**Kick-off: transfer cart for curved rail track**

A maker of press-shop lines wants a small battery rail cart to sell with its floor track. Its customers move dies and castings between bays, and forklifts don't fit round the corner. They will buy 50 a year, ready to run.

**Track (fixed)**
- Light rail, 15 kg/m, head 42.9 mm wide, 820 mm between rail centres, level.
- Curves have a 4 m centre-line radius. The running gear must also accept a 2 m curve planned for later.
- Rails get oily, and one wheel's support may lie 1.5 mm out of plane.

**Load and size**
- 1,000 kg on pallets up to 1,000 × 1,100 mm, centre of mass within 150 mm of the deck's middle.
- Deck at most 550 mm above the rail top.
- Cart within 1,400 mm wide and 1,600 mm long, everything included.
- At most 600 kg, because the customers' hoists lift it off for service.

**Running**
- At least 18 m/min, and 4 hours on a charge.
- 48 V supply and a 550 W drive rating, to share chargers and spares with the customer's other trucks.
- Emergency stop within 0.5 m from full speed, loaded or empty, oily rail included.
- Detect an obstacle on the track up to 1.5 m ahead, both ways, on the 4 m curve.
- Driven by wired pendant or radio; losing either link must stop it.
- With a flat battery it must still be possible to push it clear.
- One person changes batteries without a crane, lifting no more than 25 kg at a time.

**Cost**
Build cost should stay near €9,000. There is no budget for large tooling.

**Who makes it**
We are a general machine builder with cutting, folding, machining, welding, paint and electrical assembly. Regular suppliers cover castings, forgings, mouldings, gears, heat treatment, rubber and circuit boards.

The designer's answer:

**What the curve asks of four wheels**

I start with the track, because it decides the layout. With a wheelbase of 800 mm, a wheel fixed square to the frame on the inner rail of the 2 m curve stands askew by asin(400/1,590) = 14.6°. Flanges would grind at that angle, so the wheels must steer.

Two axles on centre pivots would keep the rail spacing constant. But the off-centre load tips the deck with 1,000 × 9.81 × 0.15 = 1,470 N m, which only the two pivots on the centre line would resist, and each axle would sweep through the space for batteries and controls. I choose four separate wheel boxes, each on its own vertical swivel.

Their cost is that the distance between left and right swivels changes in a curve. From the geometry it grows by 5 mm at 4 m radius and by 21 mm at 2 m. The left swivels therefore stay fixed sideways, and the right ones float ±35 mm on ball guides. The swivels turn ±20°, against about 15° needed.

The rails steer each box through guide rollers. One pair steers only while it leads, so each box has a pair at both ends, 167 mm from the axle. Each roller clears the 42.9 mm head by 47.5 − 25 − 21.45 = 1.05 mm. Between the pairs the 2 m curve's inner rail bows by 167²/(2 × 1,590) = 8.8 mm. A flangeless tread 65 mm wide still covers the head: 32.5 − 8.8 − 1.05 = 22.65 mm, against 21.45 needed.

**Keeping four wheels on an uneven track**

A stiff frame would lift one wheel at a bad joint. I use two levels of give. The long beams are 80 × 60 × 4 mm box, but the three cross beams are open 60 × 40 × 5 mm channels. Such a channel has a torsion constant of about 5,400 mm⁴; closed to a box it would have about 410,000. I estimate that the frame warps 1 mm for 700 N at a wheel, so the 1.5 mm fault takes 1,050 N off one. With the load 200 mm toward the rear left, I estimate 1,430 N on the lightest wheel, which leaves 380 N.

The empty cart is too light for that alone, so the rear left swivel hangs on a sprung arm. Its wheel drops 4.4 mm at about 70 N/mm. Upward it has only 1.2 mm before the arm meets its stop, so a laden cart stands firm.

Milling the whole frame flat would be simple to draw, but it needs a large machine for every cart. The price aim rules it out. The frame stays as welded, and the three rigid wheel units are levelled on shim packs at their bolts. Of its seats, only those on the two small guide pads are milled.

**Wheel boxes and swivels**

At 50 carts a year I weld the boxes from laser-cut S235, mostly 10 mm thick. Cast boxes would need a pattern and would still have to be bored. The side plates are bored flat and welded on a mandrel. Welding leaves some misalignment, so each axle runs in two 22207 spherical roller bearings, which align themselves. The wheels are 200 mm in diameter, of hardened 42CrMo4, shrunk and keyed onto C45 axles.

Each swivel has two taper roller bearings back to back, with their lines of load 62 mm apart. I estimate a tilt of 620 N m at the driven box in a laden emergency stop: 620/0.062 = 10 kN, or about 11 kN with the stopping force itself, against static ratings of 80 and 54 kN. A retainer preloads the pair and keeps the box on when the cart is hoisted.

**One driven wheel**

Two driven wheels would grip better. But on the 4 m curve the outer rail is 4,410/3,590 = 1.23 times as long as the inner, so a left and right pair would need a differential or two controllers. For cost I drive only the front left wheel.

The 550 W motor turns at 1,500 rpm through a 47:1 helical reducer: 1,500/47 × π × 0.2 = 20 m/min. The wheel gets 3.5 × 47 × 0.92 = 151 N m, within the reducer's 200. A laden start in 4 s takes 1,507 × 0.333/4 = 126 N, and with rolling drag about 260 N, or 26 N m. Grip sets the limit, not the motor.

The reducer's hollow shaft sits on the axle, which alone centres it. Rubber buffers on four posts take its torque. At the brake's 4 × 47 = 188 N m, with the posts 110 mm from the axle, that is about 430 N each. The drive swings with its box, so its cables get a free loop of 0.5 m, clamped at both ends.

**Deck, batteries and controls**

The deck is 1,200 × 1,300 × 5 mm and stands 470 mm above the rail. The lifting eyes stand outside the largest pallet. Four sealed lead-acid blocks of 12 V and 60 Ah sit in two side boxes. Lithium would be lighter, but 76 kg of lead fits the mass limit and costs less. Each 19 kg block slides out sideways over a plastic mat.

A single-beam sensor would start over the inner rail and cross the 4 m curve, so it would miss anything low or near the outer rail close ahead. On the 2 m curve its beam would leave the track after about 1.1 m. At each end I therefore hang a laser scanner from the skirt, which sweeps level 103 mm above the rail. Its bracket is folded from 4 mm plate, and the shelf over it reaches 5 mm past it to take knocks. Both scanners stand on the right, clear of the swinging drive.

The control tray hangs behind the front panel and opens from below. Both stop buttons, the pendant, the radio and the brake's release switch act on one two-channel safety relay. The brake has a latching hand release under the front skirt, and a cart left released can't be reset.

**Assembly and service**

The frame is welded upside down and painted. Swivels, tray and panel go in next, then the wheel boxes with the drive, and then the cart is turned over for its batteries. Last, the sprung arm is checked to see that it just touches its buffer, and the rollers are set. The swivels and every bearing cap but the drive's have grease nipples; the outer roller brackets unbolt from outside.

**Check against the brief**

- Rail and curves: met. Float is 35 mm for 21 needed, swivel 20° for 15°.
- 1,000 kg: to be tested. I estimate 100 MPa in the deck and 6.5 kN on the worst wheel with the load 200 mm off centre, or about 7.5 kN with the track's 1.5 mm fault as well.
- Pallet: met if it stands centred. The eyes leave 34 mm of room across and 13 mm along.
- Track 1.5 mm out of plane: met on paper in normal running, to be tested. The limit is 1,430/700 = 2 mm with the load off centre. In an emergency stop with that load, 200 mm off centre against the brief's 150, the lightest wheel keeps about 900 N, which is 1.3 mm, so it can briefly lift. At 150 mm that stop has to be worked out; if the wheel keeps less than 1,050 N, the cross beams must be softer.
- Deck height: met, 470 mm of the 550 allowed.
- Envelope: met, about 1,250 × 1,440 mm over limit switches and scanner brackets, within 1,400 × 1,600.
- Mass: met on paper. The parts come to about 490 kg, and I carry 507 kg as design mass, against 600.
- Speed: met, 20 m/min for 18 needed.
- 48 V and 550 W: met, with 4 × 12 V and a 550 W motor. The customer must confirm that its chargers suit the SBX175 connector and lead-acid blocks.
- Four hours: to be tested. At the motor's rated 14 A and about 1 A for controls, 60/15 = 4 h. That leaves no reserve for ageing, so the real duty cycle has to be worked out.
- Emergency stop: to be tested. The worst case I expect is a dip on an oily rail with the load toward the rear right, where the wheel grips to 28 N m: 280/1,507 = 0.19 m/s², or 0.30 m from full speed plus reaction time, for which the 0.5 m leaves 0.6 s. If the locked wheel slides farther, a second one needs a brake.
- Obstacles: met on paper for what stands more than 103 mm above the rail, to be tested; anything lower goes unseen. That stays open: the customer must name the lowest obstacle, and the scanners may have to hang lower. Within 1.5 m ahead on the 4 m curve, the farthest point of either rail lies 1.34 m to the scanner's side and 1.21 m in front of it, whichever way round the cart is set: √(1.34² + 1.21²) = 1.81 m, and the scanner sees dark things at 4 m. Its field is set on the customer's track to take in straight and curve, so goods must stand 1 m from the track's centre line, or 1.3 m where it bends both ways. On the 2 m curve the rails lie within 2 m of the scanner, but the field must be set wider. The pair's price counts against the €9,000.
- Pendant and radio: to be tested. The circuit stops the cart when either link is lost. The cart carries the socket and the receiver; the matching pendant and transmitter aren't in the parts list yet and must be added, to go out with every cart.
- Pushing with a flat battery: release provided, force to be tested.
- Battery change: met, 19 kg a block, under the 25 kg limit.
- €9,000: not costed; the parts list must be priced before release. The single drive, lead batteries, cut plate and unmachined frame serve it. Large tooling isn't needed, as no made piece is cast, forged or moulded.

The weakest point is grip. A laden start needs 26 N m, against those 28 N m in a dip. That is too close on an assumed drag and friction. The ramp must be lengthened: 8 s would need 20 N m. If the wheel still slips on an oily rail, a second one must be driven.

design.py (build123d, millimetres) builds the pieces and their assembly, and ends with product, the parts list, where each made piece names the folder of its shop programs. Its other words: bodies: what moves as one, the first standing still; joins: how the copies of a body hold; joints: a tree, each at 0 in the pose drawn; stops: copies that meet at the end of a range; couples: gears, screws, belts and cables; springs: their two ends; cables: drawn only; order: each copy with the way it comes from, and how far; show: about six seconds of the product at work; stands: false if it is held, hung or bolted down; mounted: what a wall, door or bench holds; planet: wheels on a carrier; bends: pressed aside as the other moves; carries: the load of its use; yearly: how many are made in a year; spec: the ratings, loads, sizes and flows of such a product; drives: what moves each axis; tools: tool points with their payload; unit: two parts of one bought reducer or screw. Part 1 of 4:

FILE: design.py
"""Battery rail transfer cart for curved track, 1 t: a welded deck on four swivelling wheel boxes."""
import math
from functools import cache

from build123d import *


# ---------------------------------------------------------------- sizes; heights count from the rail top
# Track: GB/T 11264 light rail, 15 kg/m
RAIL_H, RAIL_FOOT, RAIL_HEAD, RAIL_WEB = 79.4, 79.4, 42.9, 8.3
RAIL_SPACING, CURVE_R = 820, 4000
FISH_D, FISH_H, FISH_HOLES = 20, 35.3, (46.1, 147.7)  # for the fishplates, from each end
TRACK_ARC, RUN_ARC = 40, 11
HOIST = 100  # lift by the eyes that frees the rollers

# Deck and skirts
DECK_W, DECK_L, DECK_T, DECK_H = 1200, 1300, 5, 470
SKIRT_X, SKIRT_Y, SKIRT_H, SKIRT_T = 590, 645, 200, 4
UNDER_DECK = DECK_H - DECK_T
SKIRT_MID = UNDER_DECK - SKIRT_H / 2
INNER_X, INNER_Y = SKIRT_X - SKIRT_T, SKIRT_Y - SKIRT_T
EYE_X, EYE_Y, EYE_TURNS = 566, 595, (-25, -20, 12, 65)
BOSS_W, BOSS_L, BOSS_T = 40, 60, 20
SPARE_HOLE_D, SPARE_HOLE_Y, SPARE_HOLE_H = 6, 600, (305, 355)  # at the rear of the left skirt

# Frame under the deck
WHEELBASE = 800
BEAM_W, BEAM_H, BEAM_WALL, BEAM_R, VENT_D = 80, 60, 4, 8, 6
UNDER_BEAM = UNDER_DECK - BEAM_H
# The cross beams are open channels: the frame warps by 1 mm under 700 N, and so keeps the laden cart's four wheels on twisted track
CROSS_L, CROSS_W, CROSS_T = RAIL_SPACING - BEAM_W, 40, 5
RIB_L, RIB_T = INNER_X - (RAIL_SPACING + BEAM_W) / 2, SKIRT_T
MOUNT_W, MOUNT_L, MOUNT_T, MOUNT_BOLTS = 170, 150, 12, (130, 110)
# The frame is left as welded: each rigid wheel unit is levelled on a shim pack at every bolt, 0 to 4 thick in leaves of 0.05 to 2, drawn as one leaf
SHIM_W, SHIM_L, SHIM_T, SHIM_BOLT = 30, 70, 2, 16
CLEAT_T, FIXED_PAD_T = 20, 12
HANGER_W, HANGER_H, SIDE_HANGER = 70, 72, (385, 590)

# Side float on two size 25 ball guides (HGH25HA); a curve of R1700 takes 30 mm of float and 18 degrees of swivel
FLOAT, GUIDE_SPAN = 35, 210
GUIDE_L, GUIDE_W, GUIDE_T, GUIDE_H, GUIDE_PITCH = 180, 23, 22, 40, 60
GUIDE_SEAT = GUIDE_W + 0.1
BLOCK_L, BLOCK_W, BLOCK_HOLES, BLOCK_TAP = 104, 48, (50, 35), 8
PAD_T, PAD_SKIM, PAD_BOLTS = 15, 1, (BEAM_W + SHIM_W, 136)
SLIDE_PAD, STOP_TABS, SLIDE_WINDOW, SLIDE_L = (190, 250), (280, 100), (130, 90), 270
STOP_W, STOP_H, STOP_T = 80, 50, 12
MOUNT_TOP = UNDER_BEAM - SHIM_T - PAD_T + PAD_SKIM - GUIDE_H
PEDESTAL_H = UNDER_BEAM - FIXED_PAD_T - SHIM_T - MOUNT_TOP

# The rear left swivel hangs on a sprung arm; its wheel follows a dip of 4.4 at 70 N/mm, from the 980 N of the empty cart
# Upward it has 1.2, against a rubber buffer: from 1450 N the arm bears on its stop, so a laden cart stands firm on four wheels.
# Sizes along the rail count from the swivel's axis, toward the hinge.
ARM_L, ARM_T, ARM_TONGUE, ARM_TAIL = 160, 15, 70, 60
ARM_LOW = MOUNT_TOP - MOUNT_T
ARM_TUBE_D, ARM_PLAY, ARM_BUSH, BUSH_FLANGE = 35, 0.5, (20, 24, 20), (28, 2)  # ISO 2795 flanged bushes
ARM_TUBE_L, ARM_HINGE_H = BEAM_W - 2 * BUSH_FLANGE[1] - ARM_PLAY, ARM_LOW + ARM_T + ARM_TUBE_D / 2
ARM_SLEEVE = [(ARM_BUSH[0] - 0.05, -BEAM_W / 2, BEAM_W / 2)]
ARM_BOLT_HOLE, ARM_BOLT_L, ARM_BOLT_THREAD = 13, 125, 22.5  # DIN 609 fitted bolt M12, k6 in H7 through lugs and sleeve: 7.5 kN at a lug bears with 55 MPa
LUG_W, LUG_T, LUG_TOP = 40, 12, 450
BUMP_Y, BUMP_T, BUMP_GAP = -58, 12, 1.6
BUMP_H, BUMP_DOVETAIL = UNDER_BEAM - ARM_LOW - ARM_T - BUMP_GAP, (26, 30, 12)  # mouth, root, depth
SPRING_Y, SPRING_D, SPRING_WIRE, SPRING_COILS, SPRING_FREE = -115, 32, 4, 5, 60
SPRING_SEAT_T, SPRING_HOLE, DROOP_GAP = 5, 22, 8
SPRING_L = UNDER_BEAM - SPRING_SEAT_T - ARM_LOW - ARM_T
SPRING_POST = [(36, 0, SPRING_SEAT_T), (18, SPRING_SEAT_T, UNDER_BEAM - ARM_LOW + DROOP_GAP)]

# Wheel box: x along the axle, y along the rail, outer end toward -y
BOX_W, BOX_L, BOX_H, BOX_T = 190, 260, 230, 10
OUTER_END_T, END_WINDOW, END_WINDOW_H = 12, (90, 120), 130
BOX_LOW, LOBE_LOW, LOBE_W = 42, 20, 70
BOX_IN = BOX_W - 2 * BOX_T
WHEEL_D, TREAD_W = 200, 65
AXLE_H = WHEEL_D / 2
BRACKET_T, BRACKET_TOP, LEDGE_LOW, LEDGE_L = 8, 205, 12, 60
LEDGE_TOP = LEDGE_LOW + BRACKET_T
GUSSET_FOOT, GUSSET_TIP = 50, 10
BRACKET_BOLT_X, BRACKET_BOLT_H, BRACKET_ADJUST, SLOT_W = 65, (100, 178), 8, 13
ROLLER_X, ROLLER_Y, ROLLER_D, ROLLER_SLOT = 47.5, 167, 50, (24, 54)
INNER_LEDGE_W = 144  # a second pair of rollers steers the box when it trails
ROLLER_LAG = 0.3  # degrees by which the rollers' play lets a box lag behind the curve

# Turned pieces as steps (diameter, from, to); a bore's steps are listed the same way
EDGE = 0.5
FIT = 0.03  # play of pilots and keyed seats, taken off the shaft
ROLLER_GRIP, CUP_GRIP = 0.018, 0.04  # interference of the outer rings that are pressed in, N7
# Wheel set with DIN 6885 keys, on 22207 spherical roller bearings that align themselves to 0.5 degrees in the welded box
HUB_W, HUB_D, DISH_D, COLLAR_D, SHANK_D = 44, 40, 170, 46, 38
HUB_S6 = HUB_D + 0.05  # the wheel is shrunk on at 180 C, H7/s6
WEB_HOLES, WEB_HOLE_D, WEB_PCD = 10, 25, 124
JOURNAL_D, BEARING_D, BEARING_W, BEARING_X = 35, 72, 28, 72
JOURNAL_M5, END_PLAY = JOURNAL_D + 0.015, 0.5  # play at each cap; the welding mandrel holds the box to its width within 0.3
WHEEL_KEY, DRIVE_KEY = (12, 8, 40, 5), (8, 7, 50, 4)  # width, height, length, depth in the shaft
DRIVE_D, DRIVE_FROM, DRIVE_TO = 30, 122, 180
DRIVE_KEY_X = (DRIVE_FROM + DRIVE_TO) / 2
WHEEL = [(WHEEL_D, -TREAD_W / 2, TREAD_W / 2)]
WHEEL_BORE = [(DISH_D, -TREAD_W / 2, -HUB_W / 2), (HUB_D, -HUB_W / 2, HUB_W / 2), (DISH_D, HUB_W / 2, TREAD_W / 2)]
AXLE_END = BEARING_X + BEARING_W + 1
AXLE_BODY = [(JOURNAL_M5, -AXLE_END, 2 - BEARING_X), (SHANK_D, 2 - BEARING_X, EDGE - HUB_W / 2), (HUB_S6, EDGE - HUB_W / 2, HUB_W / 2), (COLLAR_D, HUB_W / 2, BEARING_X)]
IDLE_AXLE = [*AXLE_BODY, (JOURNAL_M5, BEARING_X, AXLE_END)]
DRIVE_AXLE = [*AXLE_BODY, (JOURNAL_M5, BEARING_X, DRIVE_FROM), (DRIVE_D - FIT, DRIVE_FROM, DRIVE_TO)]
WHEEL_SPACER = [(COLLAR_D + 1, 0, BEARING_X - HUB_W / 2)]
WHEEL_SPACER_BORE = [(SHANK_D + 0.2, 0, BEARING_X - HUB_W / 2)]
# Bearing caps, measured from the side plate's outer face
CAP_D, CAP_T, CAP_PILOT, CAP_BOSS, CAP_PCD = 130, 10, 88, 80, 110
CAP_MOUTH = BEARING_X - BOX_W / 2
CAP_SEAT = CAP_MOUTH + BEARING_W + END_PLAY
CAP_TOP, CAP_FLOOR, DRIVE_CAP_TOP = 16, 8, 24
AXLE_SEAL = (JOURNAL_D, 50, 8)  # DIN 3760
CAP = [(CAP_PILOT - FIT, CAP_MOUTH, 0), (CAP_D, 0, CAP_T), (CAP_BOSS, CAP_T, CAP_TOP)]
CAP_BORE = [(BEARING_D, CAP_MOUTH, CAP_SEAT), (65, CAP_SEAT, CAP_FLOOR)]
DRIVE_CAP = [*CAP[:2], (CAP_BOSS, CAP_T, DRIVE_CAP_TOP)]
DRIVE_CAP_BORE = [*CAP_BORE, (42, CAP_FLOOR, DRIVE_CAP_TOP - AXLE_SEAL[2]), (AXLE_SEAL[1], DRIVE_CAP_TOP - AXLE_SEAL[2], DRIVE_CAP_TOP)]
# Guide roller on a 3202 bearing and a DIN 471 circlip
ROLLER_BEARING, ROLLER_SEAT = (15, 35, 15.9), -3
CLIP_TOP, CLIP_GROOVE_D, CLIP_GROOVE_W = ROLLER_SEAT - ROLLER_BEARING[2], 14.3, 1.1
ROLLER = [(46, -30, -17), (ROLLER_D, -17, 2)]
ROLLER_BORE = [(ROLLER_BEARING[1] - ROLLER_GRIP, -30, ROLLER_SEAT), (30, ROLLER_SEAT, 2)]
STUD_COLLAR, STUD_NECK, STUD_TOP, STUD_FLATS = 4, 18, 53, SLOT_W - 0.3
STUD_THREAD_END = STUD_NECK + 3
STUD = [(ROLLER_BEARING[0], -23, ROLLER_SEAT), (20, ROLLER_SEAT, STUD_COLLAR), (27, STUD_COLLAR, LEDGE_LOW), (18, LEDGE_LOW, STUD_NECK), (12, STUD_NECK, STUD_TOP)]
# Swivel on a 32009 and a 32007 taper roller bearing, back to back, measured from the box top
# Their lines of load lie 62 apart: an emergency stop, laden, tilts the driven box with 620 N m, which is 11 kN on bearings of 80 and 54 kN static.
SWIVEL = 20
LOWER_TAPER, LOWER_Z = (45, 75, 20, 15.5), 30  # bore, outside, width, width of the cup
UPPER_TAPER, UPPER_Z = (35, 62, 18, 14), 80
SWIVEL_SEAL = (60, 80, 8)  # DIN 3760
PIVOT_PILOT, PIVOT_T, PIVOT_HOLES = 40, 14, (100, 80)
LOWER_TOP, UPPER_TOP = LOWER_Z + LOWER_TAPER[2], UPPER_Z + UPPER_TAPER[2]
LOWER_CUP, UPPER_CUP = LOWER_TOP - LOWER_TAPER[3], UPPER_Z + UPPER_TAPER[3]
PRELOAD_SHIM = (22, 32, 0.5)  # DIN 988, chosen so that the retainer preloads the pair by 0.03
PIVOT_TOP = UPPER_TOP - PRELOAD_SHIM[2]
PIVOT = [(PIVOT_PILOT - FIT, -5, 0), (150, 0, PIVOT_T), (SWIVEL_SEAL[0], PIVOT_T, LOWER_Z), (LOWER_TAPER[0] + 0.015, LOWER_Z, LOWER_TOP), (40, LOWER_TOP, UPPER_Z - 2), (UPPER_TAPER[0], UPPER_Z - 2, PIVOT_TOP)]
HOUSING_D, HOUSING_PILOT, HOUSING_PCD = 125, 72, 100
HOUSING_LOW, HOUSING_TOP = PIVOT_T + 2, MOUNT_TOP - MOUNT_T - BOX_H
WAIST, SEAL_TOP, GREASE_TOP = (88, 30, HOUSING_TOP - 18), HOUSING_LOW + SWIVEL_SEAL[2], 62
HOUSING = [(HOUSING_D, HOUSING_LOW, WAIST[1]), WAIST, (HOUSING_D, WAIST[2], HOUSING_TOP), (HOUSING_PILOT - FIT, HOUSING_TOP, HOUSING_TOP + 4)]
CUP_SEATS = [(LOWER_TAPER[1] - CUP_GRIP, LOWER_CUP, LOWER_TOP), (UPPER_TAPER[1] - CUP_GRIP, UPPER_Z, UPPER_CUP)]
HOUSING_BORE = [(SWIVEL_SEAL[1], HOUSING_LOW, SEAL_TOP), (77, SEAL_TOP, LOWER_CUP), CUP_SEATS[0], (68, LOWER_TOP, GREASE_TOP), (55, GREASE_TOP, UPPER_Z), CUP_SEATS[1], (64, UPPER_CUP, HOUSING_TOP + 4)]
RETAINER_T = 9
RETAINER, RETAINER_BORE = [(46, 0, 2), (63, 2, RETAINER_T)], [(13, 0, RETAINER_T)]
STOP_R, STOP_PIN, STOP_SLOT, STOP_DEPTH, NIPPLE_Z = 51, 10, 12, 11, 56
STOP_REAM = STOP_PIN - 0.02
STOP_ARC = SWIVEL - math.degrees((STOP_SLOT - STOP_PIN) / 2 / STOP_R)
TAP_DEPTH = 28  # blind holes in pivot and spring post

# Drive, along the axle from the middle of its box; the motor has an IEC 80 B5 flange
RATIO, MOTOR_RISE = 47, 70
REDUCER_X, REDUCER_T, REDUCER_HOLES = 115, 14, (204, 84)
# The reducer is centred by the axle alone; pairs of rubber buffers on four posts take its torque and give to the box's faults
BUFFER_D, BUFFER_T, BUFFER_HOLE, BUFFER_BORE = 30, 8, 22, 16
POST_NECK, POST_L = REDUCER_T + 2 * BUFFER_T, REDUCER_X + REDUCER_T + BUFFER_T - BOX_W / 2
REDUCER_POST, POST_BORE = [(BUFFER_BORE, 0, POST_NECK), (BUFFER_D, POST_NECK, POST_L)], 11
GEAR_CASE_TO, INPUT_CASE_TO, MOTOR_X = 192, 325, 410
MOTOR_FLANGE_D, MOTOR_PCD, MOTOR_PILOT, MOTOR_FLANGE_T = 200, 165, 130, 10
MOTOR_D, MOTOR_L, BRAKE_D, BRAKE_L = 116, 140, 110, 55
TIE_R, TIE_ANGLE, MOTOR_BOX = 66, 70, (76, 70)
RELEASE_Z, RELEASE_L, RELEASE_RISE, YOKE_R, YOKE_W = MOTOR_L + 32, 125, 20, 59, 12  # the brake's hand release, reached under the front skirt
RELEASE_SWING = math.degrees(math.acos(BRAKE_D / 2 / math.hypot(YOKE_R, YOKE_W / 2)) - math.atan2(YOKE_W / 2, YOKE_R))
BRAKE_BOX, BRAKE_BOX_X, BRAKE_NUB_H = (60, 40, 18), -40, 12  # the brake's terminal box, with the switch that watches the release
BRAKE_BOX_Z = MOTOR_L + BRAKE_L - RELEASE_Z + BRAKE_BOX[2] / 2
# The drive's cables are clamped on the box, near the swivel's axis and above the reducer
DRIVE_GLAND, DRIVE_HANGER_T, DRIVE_HANGER_LEG, DRIVE_HANGER_HEAD = (135, -32, 285), 4, (25, 175), 54  # leg: width, foot

# Battery boxes and doors
DOOR_W, DOOR_LOW, DOOR_TOP, DOOR_GAP = 410, 108, 430, 2
DOOR_SCREW_Y, DOOR_SCREW_H = 190, 128
HINGE_Y, HINGE_L, HINGE_LEAF, HINGE_R, LEAF_T = 156, 80, 30, 5, 2.5
HINGE_H, HINGE_OUT = DOOR_TOP + DOOR_GAP / 2, LEAF_T + HINGE_R
DECK_EDGE = (DECK_W / 2 - SKIRT_X - HINGE_OUT, DECK_H - HINGE_H)  # from the hinge; the open door leans on it, past its balance
DOOR_OPEN = 180 + math.degrees(math.asin(HINGE_OUT / math.hypot(*DECK_EDGE)) - math.atan2(*DECK_EDGE))
BIN_T, BIN_L, BIN_GROMMET_H = 2.5, 283, 350  # depth and grommet
BIN_W, BIN_H = DOOR_W + 2 * DOOR_GAP + 2 * BIN_T, UNDER_BEAM - DOOR_LOW
TAB_W, TAB_H, TAB_T = 30, 34, 6
BATTERY, BATTERY_Y, POLE_X, POLE_H = (260, 168, 175), 86.5, 105, 12  # 6-EVF-60 blocks
BATTERY_FOOT = (BATTERY[0] - 3, BATTERY[1] - 3)
HANDLE_X, HANDLE_L, HANDLE_H, POLE_D, BOOT_BORE = 60, 110, 36, 18, 17.4
FUSE_X, FUSE_H = dict(fuse=-75, small_fuse=25), 257  # on the side wall, above the blocks and just behind the door
MAT_T, CLAMP_W, CLAMP_L, CLAMP_T, CLAMP_Y, NEST = 2, 30, 400, 8, 186, (270, 348, 5)
DOOR_BUFFER, DOOR_BUFFER_H = (20, 20, 13.2), 90  # shuts each block in
FLOOR_STRAP_W, FINGER_NOTCH = 22, (70, 80)  # half of it is cut: fingers reach behind the door and under each block

# On the end skirts, measured from the middle of the skirt; the panel's devices from the middle of the panel
SHEET_T, SHEET_R, CORNER_GAP = 2, 2, 0.3
PANEL_X, PANEL_W, PANEL_H, PANEL_SCREWS = 78, 436, 130, (410, 102)
RECESS_W, RECESS_H, RECESS_DEPTH = 396, 82, 30
DEVICE_X = dict(isolator=-157, stop=-90, selector=-36, speed=20, pendant=85, meter=153)
DEVICE_HOLE, METER_HOLE = 22.5, 52.5  # IEC 60947-5-1 22 mm devices; 52 mm gauge
LEGEND, LEGEND_PITCH, LEGEND_Y = (53, 19, 1), 60, 53
CUTOUT_X, CUTOUT_Y, CUTOUT_W, CUTOUT_H = -228, 15, 38, 82
PLUG, PLUG_HOLES, PLUG_HOLE_Z = (35, 71, 91), 29, 45  # SBX175 connector with pilot contacts
PLUG_POCKET, PLUG_POCKETS, PLUG_COVER_T = (17, 22, 26), [(5, -20), (5, 20)], 2
PLUG_BRACKET_L, PLUG_BRACKET_H, STRAP_T = 70, 135, 6
# A laser scanner hangs head down under a shelf at each end, and sweeps 103 above the rail; both stand on the right, as the drive swings out under the rest of the front skirt
SCANNER_X, SCANNER_TOP, SCANNER_OUT = 413, 165, 40  # its top counts from the rail
SCANNER_SHELF = SCANNER_TOP - SKIRT_MID
SCANNER, SCANNER_FOOT_H, SCANNER_WINDOW = (60, 60, 86), 48, (46, 56, 28)
SCANNER_NUB, SCANNER_HOLES, SCANNER_TAP = (10, 8, -14), (44, 28), 6  # the cable's nub: diameter, length, place
SCANNER_BRACKET, SCANNER_SCREWS = (108, 31, 75), (92, 38)  # width, top, reach
RESET_X, ANTENNA_X, ANTENNA_HOLE = 80, -220, 12.5  # on the rear skirt
SWITCH_Y, SWITCH_H, SWITCH_BODY, SWITCH_HOLES = 598, 265, (32, 54, 35), (18, 36)
SWITCH_BRACKET_W, SWITCH_BRACKET_LOW, SWITCH_BRACKET_H, SWITCH_GROMMET_H = 70, 216, 100, 345

# Electrical tray behind the panel; it hangs with its lid downward, its y toward the panel
TRAY_Y, TRAY_TOP, TRAY_W, TRAY_L, TRAY_H, TRAY_EAR = -195, 429, 480, 290, 93, 32
TRAY_SCREWS, TRAY_PORT_Z = (452, 240), 62
PORT_H = TRAY_TOP - TRAY_PORT_Z
LID_T, LID_FLANGE, LID_SCREWS = 1.5, 20, (520, 105)
GASKET_T, GASKET_GAP, GASKET_IN, GASKET_OUT = 3, 2, 5, 3  # free, squeezed, and how far it reaches inside and outside the walls
LID_W, GASKET_L = TRAY_W + 2 * (SHEET_T + TRAY_EAR), TRAY_L + 2 * (SHEET_T + GASKET_OUT)
LID_L = GASKET_L + 4 * LID_T
# EN 62444 cable glands by thread: across flats, thread, height, and the lock nut's flats and height
GLAND = {20: (25, 10, 28, 27, 6), 32: (40, 12, 36, 41, 7)}
GLAND_PLAY, FLAT_SEAL_T, FLAT_SEAL_GAP = 0.5, 2, 1.7  # the rubber washers under glands and sounder: free and squeezed
# Each gland's thread, its place along the front (-1) or rear (1) wall, and a hole (diameter, x, y) for each of its cables
GLANDS = dict(power=(32, -190, -1, [(7, -4.5, -4), (7, 4.5, -4), (6, 0, 5.5), (3, -7, 3.5), (3, 7, 3.5)]),
              drive=(32, -65, -1, [(9, -5, 0), (5, 3.5, 5.5), (7, 5, -3.5)]),
              signal=(32, 110, -1, [(4.5, 0, 0), *[(4.5, 7.5 * math.cos(k * math.tau / 7), 7.5 * math.sin(k * math.tau / 7)) for k in range(7)]]),
              feed=(20, -190, 1, [(7, 0, -2.5), (3, 0, 4)]),
              minus=(20, -110, 1, [(7, 0, 0)]),
              rear=(32, 110, 1, [(3, 0, 0), *[(4.5, x, y) for x in (-4.5, 4.5) for y in (-4.5, 4.5)]]))
TRAY_POST_H, TRAY_POST_TAP = UNDER_DECK - TRAY_TOP, 24
TRAY_POST = [(20, 0, TRAY_POST_H)]
TRAY_GROMMET, BIN_GROMMET, SKIRT_GROMMET = (32, 40, SHEET_T), (24, 32, BIN_T), (6, 14, SKIRT_T)  # bore, hole, sheet
SOUNDER_X, WAYS, WAY_PITCH = 205, 16, 9.5
GEAR_AT = dict(safety=(-185, -45), contactor=(-125, 70), resistor=(-58, 45), controller=(-35, -75), converter=(5, 70), terminals=(140, 90), receiver=(140, -100))
GEAR_HOLES = dict(fuse=[(0, -50), (0, 50)], safety=[(0, -57), (0, 57)], contactor=[(-33, 0), (33, 0)], controller=[(x, y) for x in (-92, 92) for y in (-40, 40)],
                  small_fuse=[(0, -24), (0, 24)], resistor=[(0, -50), (0, 50)], converter=[(0, -44), (0, 44)], terminals=[(-85, 0), (85, 0)], receiver=[(-62, 0), (62, 0)])
FOOT_T, STUD_Z, SOCKET_Z = 4, 60, 36
BOARD_AT, BOARD_W, BOARD_L, BOARD_T, BOARD_R, STANDOFF_H = (150, 0), 150, 100, 1.6, 3, 10
BOARD_HOLES = [(x, y) for x in (-70, 0, 70) for y in (-45, 45)]
BOARD_PLUG_H = 6.5
BOARD_PLUGS = dict(supply=(-55, -42), safety=(-68, 0), brake=(-24, -42), inputs=(35, -42), contactor=(-51, 42), controller=(-20, 42), radio=(26, 42), sounder=(56.5, 42), stops=(68, 0))

# Metric fasteners: clearance hole, pitch, and head sizes by standard
CLEAR = {3: 3.4, 4: 4.5, 5: 5.5, 6: 6.6, 8: 9, 10: 11, 12: 13.5, 16: 17.5}
PITCH = {3: 0.5, 4: 0.7, 5: 0.8, 6: 1, 8: 1.25, 10: 1.5, 12: 1.75, 16: 2}
HEX_HEAD = {8: (13, 5.3), 10: (16, 6.4), 12: (18, 7.5)}
LOCK_NUT = {8: (13, 6.8, 9.2), 12: (18, 10.8, 14.4)}
WASHER = {6: (6.4, 12, 1.6), 12: (13, 24, 2.5)}
WIDE_WASHER = (10.5, 30, 2.5)
CAP_HEAD = {5: (8.5, 4), 6: (10, 5), 10: (16, 8), 12: (18, 10)}
BUTTON_HEAD = {3: (5.7, 1.65, 2), 4: (7.6, 2.2, 2.5), 6: (10.5, 3.3, 4)}
SINK_D, WASHER_T, CLINCH_D = 22.4, WASHER[12][2], 5.4

BASE = (Align.CENTER, Align.CENTER, Align.MIN)
HANG = (Align.CENTER, Align.CENTER, Align.MAX)


# ---------------------------------------------------------------- patterns and sections
def corners(w, h, x=0, y=0):
    return [(x + i * w / 2, y + j * h / 2) for i in (-1, 1) for j in (-1, 1)]


def bolt_circle(pcd):
    """Four holes on the diagonals."""
    return corners(pcd / math.sqrt(2), pcd / math.sqrt(2))


def contour(steps, bore=False, edge=EDGE):
    """The (radius, z) line of a stepped shaft or bore, with a lead-in on every corner that stands out."""
    sign, line = -1 if bore else 1, []
    for k, (d, z0, z1) in enumerate(steps):
        r = d / 2
        before = sign * (d - steps[k - 1][0]) > 0 if k else True
        after = sign * (d - steps[k + 1][0]) > 0 if k + 1 < len(steps) else True
        line += [(r - sign * edge, z0), (r, z0 + edge)] if before else [(r, z0)]
        line += [(r, z1 - edge), (r - sign * edge, z1)] if after else [(r, z1)]
    return line


def half_section(points):
    with BuildSketch(Plane.XZ) as section:
        Polygon(*points, align=None)
    return section.sketch


def turned(steps, bore=(), edge=EDGE):
    """Half section of a stepped piece; a bore that ends short of the far face is blind."""
    outside, top = contour(steps, edge=edge), steps[-1][2]
    inside = contour(bore, True, edge) if bore else [(0, steps[0][1]), (0, top)]
    if bore and bore[-1][2] < top:
        inside = [*inside[:-2], (bore[-1][0] / 2, bore[-1][2]), (0, bore[-1][2]), (0, top)]
    return half_section(outside + inside[::-1])


def folded(plane, points, t, r):
    """Section of a strip folded along its centre line."""
    with BuildSketch(plane) as section:
        with BuildLine():
            FilletPolyline(*points, radius=r + t / 2)
        trace(line_width=t)
    return section.sketch


def box_section(plane, w, h):
    with BuildSketch(plane) as section:
        RectangleRounded(w, h, BEAM_R)
        RectangleRounded(w - 2 * BEAM_WALL, h - 2 * BEAM_WALL, BEAM_R - BEAM_WALL, mode=Mode.SUBTRACT)
    return section.sketch


EYE_HOLES = corners(2 * EYE_X, 2 * EYE_Y)
PANEL_HOLES = corners(*PANEL_SCREWS, PANEL_X)
SWITCH_SCREWS = [(s * SWITCH_HOLES[0] / 2, s * SWITCH_HOLES[1] / 2) for s in (-1, 1)]
SWITCH_BRACKET_HOLES = [(x, SWITCH_H - SWITCH_BRACKET_LOW + y) for x, y in SWITCH_SCREWS]
PLUG_BRACKET_HOLES = [(PLUG_HOLE_Z + 1, SKIRT_H / 2 - CUTOUT_Y + s * PLUG_HOLES / 2) for s in (-1, 1)]
GUIDE_HOLES = [(k * GUIDE_PITCH, s * GUIDE_SPAN / 2) for s in (-1, 1) for k in (-1, 0, 1)]
SLIDE_HOLES = [p for s in (-1, 1) for p in corners(*BLOCK_HOLES, 0, s * GUIDE_SPAN / 2)]
BRACKET_HOLES = [(s * BRACKET_BOLT_X, h) for s in (-1, 1) for h in BRACKET_BOLT_H]
TAB_HOLE = (BIN_W / 2 - BIN_T - DOOR_SCREW_Y, DOOR_SCREW_H - DOOR_LOW - BIN_T)
CLAMP_HOLES = [(0, -CLAMP_Y), (0, CLAMP_Y)]
BATTERY_SEATS = [(0, -BATTERY_Y), (0, BATTERY_Y)]
NOTCHES = [(-BIN_L / 2, y) for _, y in BATTERY_SEATS]
FUSE_HOLES = [(FUSE_X[k] + y, FUSE_H) for k in FUSE_X for _, y in GEAR_HOLES[k]]
TRAY_HOLES = [(GEAR_AT[k][0] + x, GEAR_AT[k][1] + y) for k in GEAR_AT for x, y in GEAR_HOLES[k]]
STANDOFF_HOLES = [(BOARD_AT[0] + x, BOARD_AT[1] + y) for x, y in BOARD_HOLES]
LID_HOLES = [(s * LID_SCREWS[0] / 2, k * LID_SCREWS[1]) for s in (-1, 1) for k in (-1, 0, 1)]
LONG_VENTS = (-INNER_Y + 60, INNER_Y - 60)


# ---------------------------------------------------------------- frame
@cache
def make_deck():
    with BuildPart() as deck:
        with BuildSketch():
            RectangleRounded(DECK_W, DECK_L, 4)
        extrude(amount=DECK_T)
        with Locations(*EYE_HOLES):
            Hole(CLEAR[16] / 2)
    return deck.part


@cache
def make_front_skirt():
    with BuildPart() as skirt:
        with BuildSketch():
            Rectangle(2 * SKIRT_X, SKIRT_H)
            with Locations((PANEL_X, 0)):
                RectangleRounded(RECESS_W + 10, RECESS_H + 10, 8, mode=Mode.SUBTRACT)
            with Locations((CUTOUT_X, CUTOUT_Y)):
                RectangleRounded(CUTOUT_W, CUTOUT_H, 2, mode=Mode.SUBTRACT)
        extrude(amount=SKIRT_T)
        with Locations((SCANNER_X, 0)):
            Hole(SKIRT_GROMMET[1] / 2)
        with Locations(*PANEL_HOLES, *corners(*SCANNER_SCREWS, SCANNER_X)):
            Hole(4 / 2)
    return skirt.part


@cache
def make_rear_skirt():
    """With a second scanner, a second stop button, the reset button and the antenna"""
    with BuildPart() as skirt:
        Box(2 * SKIRT_X, SKIRT_H, SKIRT_T, align=BASE)
        with Locations((0, 0), (RESET_X, 0)):
            Hole(DEVICE_HOLE / 2)
        with Locations((ANTENNA_X, 0)):
            Hole(ANTENNA_HOLE / 2)
        with Locations((-SCANNER_X, 0)):
            Hole(SKIRT_GROMMET[1] / 2)
        with Locations(*corners(*SCANNER_SCREWS, -SCANNER_X)):
            Hole(4 / 2)
    return skirt.part


def side_skirt(holes, d):
    with BuildPart() as skirt:
        with BuildSketch():
            Rectangle(2 * INNER_Y, SKIRT_H)
            with Locations((0, DOOR_TOP + DOOR_GAP - SKIRT_MID)):
                RectangleRounded(DOOR_W + 2 * DOOR_GAP, SKIRT_H, 2, align=(Align.CENTER, Align.MAX), mode=Mode.SUBTRACT)
        extrude(amount=SKIRT_T)
        with Locations(*holes):
            Hole(d / 2)
    return skirt.part


@cache
def make_left_skirt():
    return side_skirt([(-SPARE_HOLE_Y, h - SKIRT_MID) for h in SPARE_HOLE_H], SPARE_HOLE_D)


@cache
def make_right_skirt():
    """With a second battery door and holes for the limit switch leads"""
    return side_skirt([(s * SWITCH_Y, SWITCH_GROMMET_H - SKIRT_MID) for s in (-1, 1)], SKIRT_GROMMET[1])


@cache
def make_long_beam():
    with BuildPart() as tube:
        extrude(box_section(Plane.YZ, BEAM_W, BEAM_H), amount=INNER_Y, both=True)
        with Locations(*[(x, 0, -BEAM_H / 2) for x in LONG_VENTS]):
            Hole(VENT_D / 2, 2 * BEAM_WALL)
    return tube.part


@cache
def make_cross_beam():
    """On its back."""
    with BuildPart() as channel:
        with BuildSketch(Plane.YZ):
            Rectangle(BEAM_H, CROSS_W, align=(Align.CENTER, Align.MIN))
            with Locations((0, CROSS_T)):
                Rectangle(BEAM_H - 2 * CROSS_T, CROSS_W, align=(Align.CENTER, Align.MIN), mode=Mode.SUBTRACT)
        extrude(amount=CROSS_L / 2, both=True)
    return channel.part


@cache
def make_rib():
    with BuildPart() as rib:
        with BuildSketch() as outline:
            Rectangle(RIB_L, BEAM_H)
            chamfer(outline.vertices().group_by(Axis.Y)[-1], 10)
        extrude(amount=RIB_T)
    return rib.part


@cache
def make_pedestal():
    with BuildPart() as pedestal:
        extrude(box_section(Plane.XY, BEAM_W, BEAM_W), amount=PEDESTAL_H)
    return pedestal.part


@cache
def make_fixed_pad():
    with BuildPart() as pad:
        with BuildSketch():
            RectangleRounded(MOUNT_W, MOUNT_L, 10)
        extrude(amount=FIXED_PAD_T)
        Hole(56 / 2)
        with Locations(*corners(*MOUNT_BOLTS)):
            Hole(12 / 2)
    return pad.part


@cache
def make_cleat():
    """Origin at its bolt; it reaches on behind the guide, whose load goes straight into it."""
    with BuildPart() as cleat:
        with Locations((0, SHIM_L / 2 - SHIM_BOLT)):
            Box(SHIM_W, SHIM_L, CLEAT_T, align=BASE)
        Hole(12 / 2)
    return cleat.part


@cache
def make_shim():
    """Slotted, so that it slides in beside a slackened bolt."""
    with BuildPart() as shim:
        with BuildSketch():
            with Locations((0, SHIM_L / 2 - SHIM_BOLT)):
                RectangleRounded(SHIM_W, SHIM_L, 2)
            with Locations((-SHIM_W / 2, 0)):
                SlotCenterToCenter(SHIM_W, CLEAR[12], mode=Mode.SUBTRACT)
        extrude(amount=SHIM_T)
    return shim.part


@cache
def make_slide_pad():
    with BuildPart() as pad:
        with BuildSketch():
            RectangleRounded(*SLIDE_PAD, 6)
            RectangleRounded(*STOP_TABS, 6)
            RectangleRounded(*SLIDE_WINDOW, 20, mode=Mode.SUBTRACT)
        extrude(amount=PAD_T)
        with Locations((0, -GUIDE_SPAN / 2, PAD_T), (0, GUIDE_SPAN / 2, PAD_T)):
            Box(SLIDE_PAD[0], GUIDE_SEAT, PAD_SKIM, align=HANG, mode=Mode.SUBTRACT)
        with Locations(*GUIDE_HOLES):
            Hole(6 / 2)
        with Locations(*corners(*PAD_BOLTS)):
            Hole(CLEAR[12] / 2)
    return pad.part


@cache
def make_float_stop():
    with BuildPart() as stop:
        with BuildSketch() as outline:
            Rectangle(STOP_W, STOP_H, align=(Align.CENTER, Align.MAX))
            fillet(outline.vertices().group_by(Axis.Y)[0], 6)
        extrude(amount=STOP_T)
    return stop.part


@cache
def make_eye_boss():
    with BuildPart() as boss:
        Box(BOSS_W, BOSS_L, BOSS_T, align=BASE)
        Hole(16 / 2)
    return boss.part


@cache
def make_tray_post():
    with BuildPart() as post:
        revolve(turned(TRAY_POST), Axis.Z)
        Cylinder(6 / 2, TRAY_POST_TAP, align=BASE, mode=Mode.SUBTRACT)
    return post.part


@cache
def make_cable_hanger():
    with BuildPart() as hanger:
        with BuildSketch() as outline:
            Rectangle(HANGER_W, HANGER_H, align=(Align.CENTER, Align.MAX))
            fillet(outline.vertices().group_by(Axis.Y)[0], 20)
        extrude(amount=SHEET_T)
        with Locations((0, PORT_H - UNDER_BEAM)):
            Hole(TRAY_GROMMET[1] / 2)
    return hanger.part


@cache
def make_plug_bracket():
    with BuildPart() as bracket:
        with BuildSketch() as outline:
            Rectangle(PLUG_BRACKET_L, PLUG_BRACKET_H, align=Align.MIN)
            chamfer(outline.vertices().group_by(Axis.X)[0].sort_by(Axis.Y)[0], 10)
        extrude(amount=STRAP_T)
        with Locations(*PLUG_BRACKET_HOLES):
            Hole(6 / 2)
    return bracket.part


@cache
def make_switch_bracket():
    with BuildPart() as bracket:
        with BuildSketch():
            RectangleRounded(SWITCH_BRACKET_W, SWITCH_BRACKET_H, 3, align=(Align.CENTER, Align.MIN))
        extrude(amount=STRAP_T)
        with Locations(*SWITCH_BRACKET_HOLES):
            Hole(5 / 2)
    return bracket.part


# ---------------------------------------------------------------- battery boxes
@cache
def make_battery_box():
    side = (BIN_W - BIN_T) / 2
    with BuildPart() as box:
        extrude(folded(Plane.YZ, [(-side, BIN_H), (-side, BIN_T / 2), (side, BIN_T / 2), (side, BIN_H)], BIN_T, BIN_T), amount=BIN_L / 2, both=True)
        with BuildSketch():
            with Locations(*NOTCHES):
                RectangleRounded(*FINGER_NOTCH, 6)
        extrude(amount=BIN_T, mode=Mode.SUBTRACT)
        with Locations(*CLAMP_HOLES):
            Hole(CLEAR[8] / 2)
        with BuildSketch(Plane.XZ):
            with Locations(*FUSE_HOLES):
                Circle(4 / 2)
        extrude(amount=BIN_W, mode=Mode.SUBTRACT)
    return box.part


@cache
def make_box_back():
    with BuildPart() as back:
        with BuildSketch() as outline:
            Rectangle(BIN_W, BIN_H, align=(Align.CENTER, Align.MIN))
            fillet(outline.vertices().group_by(Axis.Y)[0], 2 * BIN_T)
        extrude(amount=BIN_T)
        with Locations((0, BIN_GROMMET_H - DOOR_LOW)):
            Hole(BIN_GROMMET[1] / 2)
    return back.part


@cache
def make_door_tab():
    with BuildPart() as tab:
        with BuildSketch() as outline:
            Rectangle(TAB_W, TAB_H, align=Align.MIN)
            chamfer(outline.vertices().group_by(Axis.X)[0].sort_by(Axis.Y)[0], 5)
            fillet(outline.vertices().group_by(Axis.X)[-1].sort_by(Axis.Y)[-1], 6)
        extrude(amount=TAB_T)
        with Locations(TAB_HOLE):
            Hole(6 / 2)
    return tab.part


@cache
def make_door():
    with BuildPart() as door:
        with BuildSketch():
            RectangleRounded(DOOR_W, DOOR_TOP - DOOR_LOW, 2, align=(Align.CENTER, Align.MIN))
        extrude(amount=SKIRT_T)
        with Locations(*[(s * DOOR_SCREW_Y, DOOR_SCREW_H - DOOR_LOW) for s in (-1, 1)]):
            Hole(7 / 2)
    return door.part


@cache
def make_battery_nest():
    """Rubber, so that it gives to the tolerance of the cases; open toward the door."""
    with BuildPart() as nest:
        with BuildSketch():
            Rectangle(*NEST[:2])
            with Locations(*BATTERY_SEATS):
                RectangleRounded(*BATTERY_FOOT, 6, mode=Mode.SUBTRACT)
            with Locations(*NOTCHES):
                Rectangle(*BATTERY_FOOT, mode=Mode.SUBTRACT)
        extrude(amount=NEST[2])
    return nest.part


@cache
def make_floor_strap():
    """Spreads a clamp bolt's pull along the floor of the box."""
    with BuildPart() as strap:
        Box(NEST[0], FLOOR_STRAP_W, STRAP_T, align=BASE)
        Hole(CLEAR[8] / 2)
    return strap.part


@cache
def make_battery_mat():
    """Smooth plastic: a block slides out over it with about 60 N."""
    with BuildPart() as mat:
        with BuildSketch():
            RectangleRounded(*BATTERY_FOOT, 6)
            with Locations((-BIN_L / 2, 0)):
                RectangleRounded(*FINGER_NOTCH, 6, mode=Mode.SUBTRACT)
        extrude(amount=MAT_T)
    return mat.part


@cache
def make_clamp_bar():
    with BuildPart() as bar:
        Box(CLAMP_W, CLAMP_L, CLAMP_T, align=BASE)
        with Locations(*CLAMP_HOLES):
            Hole(CLEAR[8] / 2)
    return bar.part


# ---------------------------------------------------------------- wheel boxes and roller brackets
@cache
def make_side_plate():
    top, low, lobe = BOX_H - BOX_T - AXLE_H, BOX_LOW - AXLE_H, LOBE_LOW - AXLE_H
    with BuildPart() as plate:
        with BuildSketch() as outline:
            Polygon((-BOX_L / 2, top), (-BOX_L / 2, low), (-LOBE_W / 2, lobe), (LOBE_W / 2, lobe), (BOX_L / 2, low), (BOX_L / 2, top), align=None)
            fillet(outline.vertices().group_by(Axis.Y)[0], 80)
        extrude(amount=BOX_T)
        with Locations((0, 0, BOX_T)):
            CounterSinkHole(CAP_PILOT / 2, CAP_PILOT / 2 + EDGE, counter_sink_angle=90)
        with Locations(*bolt_circle(CAP_PCD)):
            Hole(10 / 2)
    return plate.part


@cache
def make_drive_side_plate():
    blank = make_side_plate()
    with BuildPart() as plate:
        add(blank)
        with Locations(*corners(*REDUCER_HOLES)):
            Hole(10 / 2)
    return plate.part


@cache
def make_top_plate():
    with BuildPart() as plate:
        with BuildSketch():
            RectangleRounded(BOX_W, BOX_L, 2)
        extrude(amount=BOX_T)
        with Locations((0, 0, BOX_T)):
            CounterSinkHole(PIVOT_PILOT / 2, PIVOT_PILOT / 2 + EDGE, counter_sink_angle=90)
        with Locations(*corners(*PIVOT_HOLES)):
            Hole(CLEAR[10] / 2)
    return plate.part


@cache
def make_outer_end_plate():
    with BuildPart() as plate:
        with BuildSketch():
            with Locations((0, BOX_LOW)):
                Rectangle(BOX_IN, BOX_H - BOX_T - BOX_LOW, align=(Align.CENTER, Align.MIN))
            with Locations((0, END_WINDOW_H)):
                RectangleRounded(*END_WINDOW, 20, mode=Mode.SUBTRACT)
        extrude(amount=OUTER_END_T)
        with Locations(*BRACKET_HOLES):
            Hole(12 / 2)
    return plate.part


@cache
def make_inner_end_plate():
    with BuildPart() as plate:
        with BuildSketch():
            with Locations((0, BOX_LOW)):
                Rectangle(BOX_IN, BOX_H - BOX_T - BOX_LOW, align=(Align.CENTER, Align.MIN))
            Polygon((-BOX_IN / 2, BOX_LOW), (-INNER_LEDGE_W / 2, LEDGE_TOP), (INNER_LEDGE_W / 2, LEDGE_TOP), (BOX_IN / 2, BOX_LOW), align=None)
            with Locations((0, END_WINDOW_H + 10)):
                RectangleRounded(*END_WINDOW[::-1], 20, mode=Mode.SUBTRACT)
        extrude(amount=BOX_T)
    return plate.part


@cache
def make_drive_hanger():
    """Origin at its gland; the leg is welded to the side of the driven box."""
    (leg, foot), head = DRIVE_HANGER_LEG, DRIVE_HANGER_HEAD / 2
    side, low = BOX_W / 2 - DRIVE_GLAND[0], foot - DRIVE_GLAND[2]
    with BuildPart() as hanger:
        with BuildSketch() as outline:
            Polygon((side, low), (side + leg, low), (side + leg, -head), (head, -head), (head, head), (side, head), align=None)
            fillet(outline.vertices().sort_by_distance((side, low, 0))[1:], 8)
        extrude(amount=DRIVE_HANGER_T)
        Hole((GLANDS["drive"][0] + GLAND_PLAY) / 2)
    return hanger.part


def ledge(width, back):
    """Origin between the two rollers; it reaches `back` toward the wheel."""
    with BuildPart() as plate:
        with BuildSketch():
            with Locations((0, back)):
                RectangleRounded(width, back + BOX_L / 2 + LEDGE_L - ROLLER_Y, 2, align=(Align.CENTER, Align.MAX))
            with Locations(*[(s * sum(ROLLER_SLOT) / 2, 0) for s in (-1, 1)]):
                SlotCenterToCenter(ROLLER_SLOT[1] - ROLLER_SLOT[0], SLOT_W, mode=Mode.SUBTRACT)
        extrude(amount=BRACKET_T)
    return plate.part


@cache
def make_outer_ledge():
    return ledge(BOX_W, ROLLER_Y - BOX_L / 2)


@cache
def make_inner_ledge():
    return ledge(INNER_LEDGE_W, ROLLER_Y - BOX_L / 2 + BOX_T)


@cache
def make_bracket_plate():
    with BuildPart() as plate:
        with BuildSketch():
            with Locations((0, LEDGE_TOP)):
                Rectangle(BOX_W, BRACKET_TOP - LEDGE_TOP, align=(Align.CENTER, Align.MIN))
            with Locations(*[(s * BRACKET_BOLT_X, sum(BRACKET_BOLT_H) / 2) for s in (-1, 1)]):
                SlotCenterToCenter(BRACKET_BOLT_H[1] - BRACKET_BOLT_H[0] + 2 * BRACKET_ADJUST, SLOT_W, rotation=90, mode=Mode.SUBTRACT)
        extrude(amount=BRACKET_T)
    return plate.part


@cache
def make_gusset():
    high = BRACKET_TOP - LEDGE_TOP
    with BuildPart() as gusset:
        with BuildSketch():
            Polygon((0, 0), (GUSSET_FOOT, 0), (GUSSET_TIP, high), (0, high), align=None)
        extrude(amount=BRACKET_T)
    return gusset.part


# ---------------------------------------------------------------- wheel sets and rollers
def hub_keyway(d, key):
    """From the axis to the floor of the keyway in a hub."""
    return d / 2 + key[1] - key[3] + 0.3


@cache
def make_wheel():
    with BuildPart() as wheel:
        revolve(turned(WHEEL, WHEEL_BORE, 1), Axis.Z)
        Box(hub_keyway(HUB_D, WHEEL_KEY), WHEEL_KEY[0], TREAD_W, align=(Align.MIN, Align.CENTER, Align.CENTER), mode=Mode.SUBTRACT)
        with PolarLocations(WEB_PCD / 2, WEB_HOLES):
            Hole(WEB_HOLE_D / 2)
    return wheel.part


def axle(steps, keyways):
    with BuildPart() as shaft:
        revolve(turned(steps), Axis.Z)
        for d, z, (width, height, length, depth) in keyways:
            with BuildSketch(Plane.YZ.offset(d / 2 - depth)):
                with Locations((0, z)):
                    SlotOverall(length, width, rotation=90)
            extrude(amount=height, mode=Mode.SUBTRACT)
    return shaft.part


IDLE_KEYWAYS = [(HUB_D, 0, WHEEL_KEY)]
DRIVE_KEYWAYS = [*IDLE_KEYWAYS, (DRIVE_D, DRIVE_KEY_X, DRIVE_KEY)]


@cache
def make_idle_axle():
    return axle(IDLE_AXLE, IDLE_KEYWAYS)


@cache
def make_drive_axle():
    return axle(DRIVE_AXLE, DRIVE_KEYWAYS)


@cache
def make_wheel_spacer():
    with BuildPart() as spacer:
        revolve(turned(WHEEL_SPACER, WHEEL_SPACER_BORE), Axis.Z)
    return spacer.part


@cache
def make_bearing_cap():
    with BuildPart() as cap:
        revolve(turned(CAP, CAP_BORE), Axis.Z)
        Hole(8 / 2)
        with Locations(*bolt_circle(CAP_PCD)):
            Hole(CLEAR[10] / 2)
    return cap.part


@cache
def make_drive_cap():
    with BuildPart() as cap:
        revolve(turned(DRIVE_CAP, DRIVE_CAP_BORE), Axis.Z)
        with Locations(*bolt_circle(CAP_PCD)):
            Hole(CLEAR[10] / 2)
    return cap.part


@cache
def make_reducer_post():
    with BuildPart() as post:
        revolve(turned(REDUCER_POST), Axis.Z)
        Hole(POST_BORE / 2)
    return post.part


@cache
def make_roller():
    with BuildPart() as roller:
        revolve(turned(ROLLER, ROLLER_BORE, 1), Axis.Z)
    return roller.part


@cache
def make_roller_stud():
    with BuildPart() as stud:
        revolve(turned(STUD, edge=1), Axis.Z)
        with BuildSketch(Plane.XY.offset(CLIP_TOP)):
            Circle(ROLLER_BEARING[0])
            Circle(CLIP_GROOVE_D / 2, mode=Mode.SUBTRACT)
        extrude(amount=-CLIP_GROOVE_W, mode=Mode.SUBTRACT)
        with Locations(*[(0, s * STUD_FLATS, LEDGE_LOW) for s in (-1, 1)]):
            Box(2 * STUD_FLATS, STUD_FLATS, BRACKET_T, align=BASE, mode=Mode.SUBTRACT)
    return stud.part

# ---------------------------------------------------------------- swivels
@cache
def make_pivot():
    with BuildPart() as pivot:
        revolve(turned(PIVOT), Axis.Z)
        with Locations(*corners(*PIVOT_HOLES)):
            Hole(10 / 2)
        with Locations((0, -STOP_R)):
            Hole(STOP_REAM / 2)
        with Locations((0, 0, PIVOT_TOP)):
            Hole(12 / 2, TAP_DEPTH)
    return pivot.part


@cache
def make_swivel_housing():
    with BuildPart() as housing:
        revolve(turned(HOUSING, HOUSING_BORE), Axis.Z)
        with BuildSketch(Plane.XY.offset(HOUSING_LOW)):
            with BuildLine(mode=Mode.PRIVATE) as swing:
                CenterArc((0, 0), STOP_R, -90 - STOP_ARC, 2 * STOP_ARC)
            SlotArc(swing.edge(), STOP_SLOT)
        extrude(amount=STOP_DEPTH, mode=Mode.SUBTRACT)
        with Locations(*[(x, y, HOUSING_TOP) for x, y in bolt_circle(HOUSING_PCD)]):
            Hole(10 / 2, HOUSING_TOP - WAIST[2])
        with BuildSketch(Plane.XZ.offset(-HOUSING_D / 2)):
            with Locations((0, NIPPLE_Z)):
                Circle(8 / 2)
        extrude(amount=HOUSING_D / 2, mode=Mode.SUBTRACT)
    return housing.part


@cache
def make_retainer():
    with BuildPart() as retainer:
        revolve(turned(RETAINER, RETAINER_BORE), Axis.Z)
    return retainer.part


def mount_plate(outline, t, holes, d):
    with BuildPart() as plate:
        with BuildSketch() as blank:
            Polygon(*outline, *[(-x, y) for x, y in outline[::-1]], align=None)
            fillet(blank.vertices(), 10)
        extrude(amount=t)
        Hole(HOUSING_PILOT / 2)
        with Locations(*[(x, y, t) for x, y in bolt_circle(HOUSING_PCD)]):
            CounterSinkHole(CLEAR[10] / 2, SINK_D / 2, counter_sink_angle=90)
        with Locations(*holes):
            Hole(d / 2)
    return plate.part


@cache
def make_swivel_plate():
    return mount_plate(corners(MOUNT_W, MOUNT_L)[2:], MOUNT_T, corners(*MOUNT_BOLTS), CLEAR[12])


@cache
def make_slide_plate():
    return mount_plate(corners(MOUNT_W, SLIDE_L)[2:], MOUNT_T, SLIDE_HOLES, CLEAR[6])


# ---------------------------------------------------------------- sprung arm
@cache
def make_arm_plate():
    waist = HOUSING_PCD / 2
    outline = [(ARM_TAIL / 2, SPRING_Y - 25), (MOUNT_W / 2, -waist), (MOUNT_W / 2, waist), (ARM_TONGUE / 2, ARM_L - 30), (ARM_TONGUE / 2, ARM_L + 20)]
    return mount_plate(outline, ARM_T, [(0, SPRING_Y)], SPRING_HOLE)


@cache
def make_arm_tube():
    with BuildPart() as tube:
        Cylinder(ARM_TUBE_D / 2, ARM_TUBE_L)
        for end in (Plane.XY, Plane.YX):
            with Locations(end.offset(ARM_TUBE_L / 2)):
                CounterSinkHole(ARM_BUSH[1] / 2, ARM_BUSH[1] / 2 + EDGE, counter_sink_angle=90)
    return tube.part


@cache
def make_arm_sleeve():
    """The fitted bolt locates it and clamps it between the lugs, and the bushes turn on it."""
    with BuildPart() as sleeve:
        revolve(turned(ARM_SLEEVE), Axis.Z)
        Hole(ARM_BOLT_HOLE / 2)
    return sleeve.part


@cache
def make_arm_lug():
    with BuildPart() as lug:
        with BuildSketch():
            Rectangle(LUG_W, LUG_TOP - ARM_HINGE_H, align=(Align.CENTER, Align.MIN))
            Circle(LUG_W / 2)
        extrude(amount=LUG_T)
        Hole(ARM_BOLT_HOLE / 2)
    return lug.part


def buffer_outline():
    """A dovetail in the foot of the bump stop, and the tip that stands out of it."""
    mouth, root, depth = BUMP_DOVETAIL
    right = [(mouth / 2, -BUMP_H - BUMP_GAP), (mouth / 2, -BUMP_H), (root / 2, depth - BUMP_H)]
    return [*right, *[(-x, y) for x, y in right[::-1]]]


@cache
def make_bump_stop():
    with BuildPart() as stop:
        with BuildSketch() as outline:
            Rectangle(BEAM_W - 2 * BEAM_R, BUMP_H, align=(Align.CENTER, Align.MAX))
            fillet(outline.vertices().group_by(Axis.Y)[0], 6)
            Polygon(*buffer_outline(), align=None, mode=Mode.SUBTRACT)
            fillet(outline.vertices().group_by(Axis.Y)[-2], 2)
        extrude(amount=BUMP_T)
    return stop.part


@cache
def make_bump_buffer():
    """70 Shore A; squeezed by an eighth, it bulges out of the open sides of its dovetail."""
    with BuildPart() as buffer:
        with BuildSketch() as outline:
            Polygon(*buffer_outline(), align=None)
            fillet(outline.vertices().group_by(Axis.Y)[-1], 2)
        extrude(amount=BUMP_T)
    return buffer.part


@cache
def make_spring_post():
    with BuildPart() as post:
        revolve(turned(SPRING_POST), Axis.Z)
        with Locations((0, 0, SPRING_POST[-1][2])):
            Hole(10 / 2, TAP_DEPTH)
    return post.part


@cache
def make_arm_spring():
    with BuildPart() as spring:
        Cylinder(SPRING_D / 2, SPRING_L, align=BASE)
        Hole(SPRING_D / 2 - SPRING_WIRE)
    return spring.part


# ---------------------------------------------------------------- panel, scanner brackets and tray
@cache
def make_panel_rim():
    with BuildPart() as rim:
        with BuildSketch():
            RectangleRounded(PANEL_W, PANEL_H, 12)
            Rectangle(RECESS_W, RECESS_H, mode=Mode.SUBTRACT)
        extrude(amount=SHEET_T)
        with Locations(*corners(*PANEL_SCREWS)):
            Hole(CLEAR[4] / 2)
    return rim.part


def pan(w, l, h, ear=0):
    """A box folded from one sheet, w by l inside; the two walls across x may end in ears."""
    t, r = SHEET_T, SHEET_R
    x, y = (w + t) / 2, (l + t) / 2
    end = [(x, h - t / 2), (w / 2 + t + ear, h - t / 2)] if ear else [(x, h)]
    along_x = folded(Plane.XZ, [*[(-a, b) for a, b in end[::-1]], (-x, t / 2), (x, t / 2), *end], t, r)
    along_y = folded(Plane.YZ, [(-y, h), (-y, t / 2), (y, t / 2), (y, h)], t, r)
    with BuildPart() as box:
        for section, width in ((along_x, l), (along_y, w)):
            extrude(section, amount=width / 2 - r, both=True)
            extrude(section.split(Plane.XY.offset(r + t)), amount=width / 2 - CORNER_GAP, both=True)
    return box.part


@cache
def make_panel_pan():
    blank = pan(RECESS_W, RECESS_H, RECESS_DEPTH)
    with BuildPart() as recess:
        add(blank)
        for device, x in DEVICE_X.items():
            with Locations((x, 0)):
                Hole((METER_HOLE if device == "meter" else DEVICE_HOLE) / 2)
    return recess.part


@cache
def make_legend_plate():
    with BuildPart() as plate:
        with BuildSketch():
            RectangleRounded(*LEGEND[:2], 1)
        extrude(amount=LEGEND[2])
    return plate.part


@cache
def make_scanner_bracket():
    """Origin at the middle of the skirt; its shelf shields the scanner that hangs under it."""
    (width, top, reach), shelf = SCANNER_BRACKET, SCANNER_SHELF + SKIRT_T / 2
    with BuildPart() as bracket:
        extrude(folded(Plane.YZ, [(top, SKIRT_T / 2), (shelf, SKIRT_T / 2), (shelf, reach)], SKIRT_T, SKIRT_T), amount=width / 2, both=True)
        Hole(22 / 2)
        with Locations(*corners(*SCANNER_SCREWS)):
            Hole(CLEAR[4] / 2)
        with BuildSketch(Plane.XZ):
            with Locations((0, SCANNER_OUT + SCANNER_NUB[2])):
                Circle((SCANNER_NUB[0] + 3) / 2)
            with Locations(*corners(*SCANNER_HOLES, 0, SCANNER_OUT)):
                Circle(CLEAR[4] / 2)
        extrude(amount=SKIRT_MID, mode=Mode.SUBTRACT)
    return bracket.part


TRAY_FRONT_PORTS = [(x, m + GLAND_PLAY) for m, x, wall, _ in GLANDS.values() if wall < 0]
TRAY_REAR_PORTS = [*[(x, m + GLAND_PLAY) for m, x, wall, _ in GLANDS.values() if wall > 0], (SOUNDER_X, DEVICE_HOLE)]
STANDOFF_D = 4.2


@cache
def make_tray():
    """Its four corner seams are closed with a bead of sealant, which is left undrawn"""
    blank = pan(TRAY_W, TRAY_L, TRAY_H, TRAY_EAR)
    with BuildPart() as tray:
        add(blank)
        for ports, way in ((TRAY_FRONT_PORTS, -1), (TRAY_REAR_PORTS, 1)):
            with BuildSketch(Plane.XZ):
                for x, d in ports:
                    with Locations((x, TRAY_PORT_Z)):
                        Circle(d / 2)
            extrude(amount=way * TRAY_L, mode=Mode.SUBTRACT)
        with Locations(*corners(*TRAY_SCREWS)):
            Hole(CLEAR[6] / 2)
        with Locations(*TRAY_HOLES, *LID_HOLES):
            Hole(CLINCH_D / 2)
        with Locations(*STANDOFF_HOLES):
            Hole(STANDOFF_D / 2)
    return tray.part


@cache
def make_tray_lid():
    """Its flanges keep the gasket pressed along the long walls."""
    side = (LID_L - LID_T) / 2
    with BuildPart() as lid:
        extrude(folded(Plane.YZ, [(-side, LID_FLANGE), (-side, LID_T / 2), (side, LID_T / 2), (side, LID_FLANGE)], LID_T, LID_T), amount=LID_W / 2, both=True)
        with Locations(*LID_HOLES):
            Hole(CLEAR[5] / 2)
    return lid.part


@cache
def make_lid_gasket():
    """Closed-cell EPDM foam; the tray's rim sinks a third into it."""
    with BuildPart() as gasket:
        with BuildSketch():
            RectangleRounded(LID_W, GASKET_L, 4)
            RectangleRounded(TRAY_W - 2 * GASKET_IN, TRAY_L - 2 * GASKET_IN, 4, mode=Mode.SUBTRACT)
        extrude(amount=GASKET_T)
        with Locations(*LID_HOLES):
            Hole(CLEAR[5] / 2)
    return gasket.part


@cache
def make_interlock_board():
    with BuildPart() as board:
        with BuildSketch():
            RectangleRounded(BOARD_W, BOARD_L, BOARD_R)
        extrude(amount=BOARD_T)
        with Locations(*BOARD_HOLES):
            Hole(3.2 / 2)
    return board.part


# ---------------------------------------------------------------- bought: fasteners, bearings, seals, guides, rails
def shank(d, length):
    return [(0, -length), (d / 2 - 0.6, -length), (d / 2, 0.6 - length), (d / 2, 0)]


@cache
def make_hex_bolt(d, length):
    flats, high = HEX_HEAD[d]
    with BuildPart() as bolt:
        with BuildSketch():
            RegularPolygon(flats / 2, 6, major_radius=False)
        extrude(amount=high)
        revolve(half_section([(flats / 2 - 0.2, high), (flats, high - flats * 0.3), (flats, high)]), Axis.Z, mode=Mode.SUBTRACT)
        revolve(half_section([*shank(d, length), (0, 0)]), Axis.Z)
    return bolt.part


@cache
def make_fitted_bolt():
    blank = make_hex_bolt(12, ARM_BOLT_L)
    with BuildPart() as bolt:
        add(blank)
        revolve(half_section([*shank(ARM_BOLT_HOLE, ARM_BOLT_L - ARM_BOLT_THREAD), (0, 0)]), Axis.Z)
    return bolt.part


def socket_screw(outline, key, depth):
    with BuildPart() as screw:
        revolve(half_section(outline), Axis.Z)
        with BuildSketch(Plane.XY.offset(outline[-1][1])):
            RegularPolygon(key / 2, 6, major_radius=False)
        extrude(amount=-depth, mode=Mode.SUBTRACT)
    return screw.part


@cache
def make_cap_screw(d, length):
    head, key = CAP_HEAD[d]
    return socket_screw([*shank(d, length), (head / 2, 0), (head / 2, 0.9 * d), (head / 2 - 0.1 * d, d), (0, d)], key, 0.55 * d)
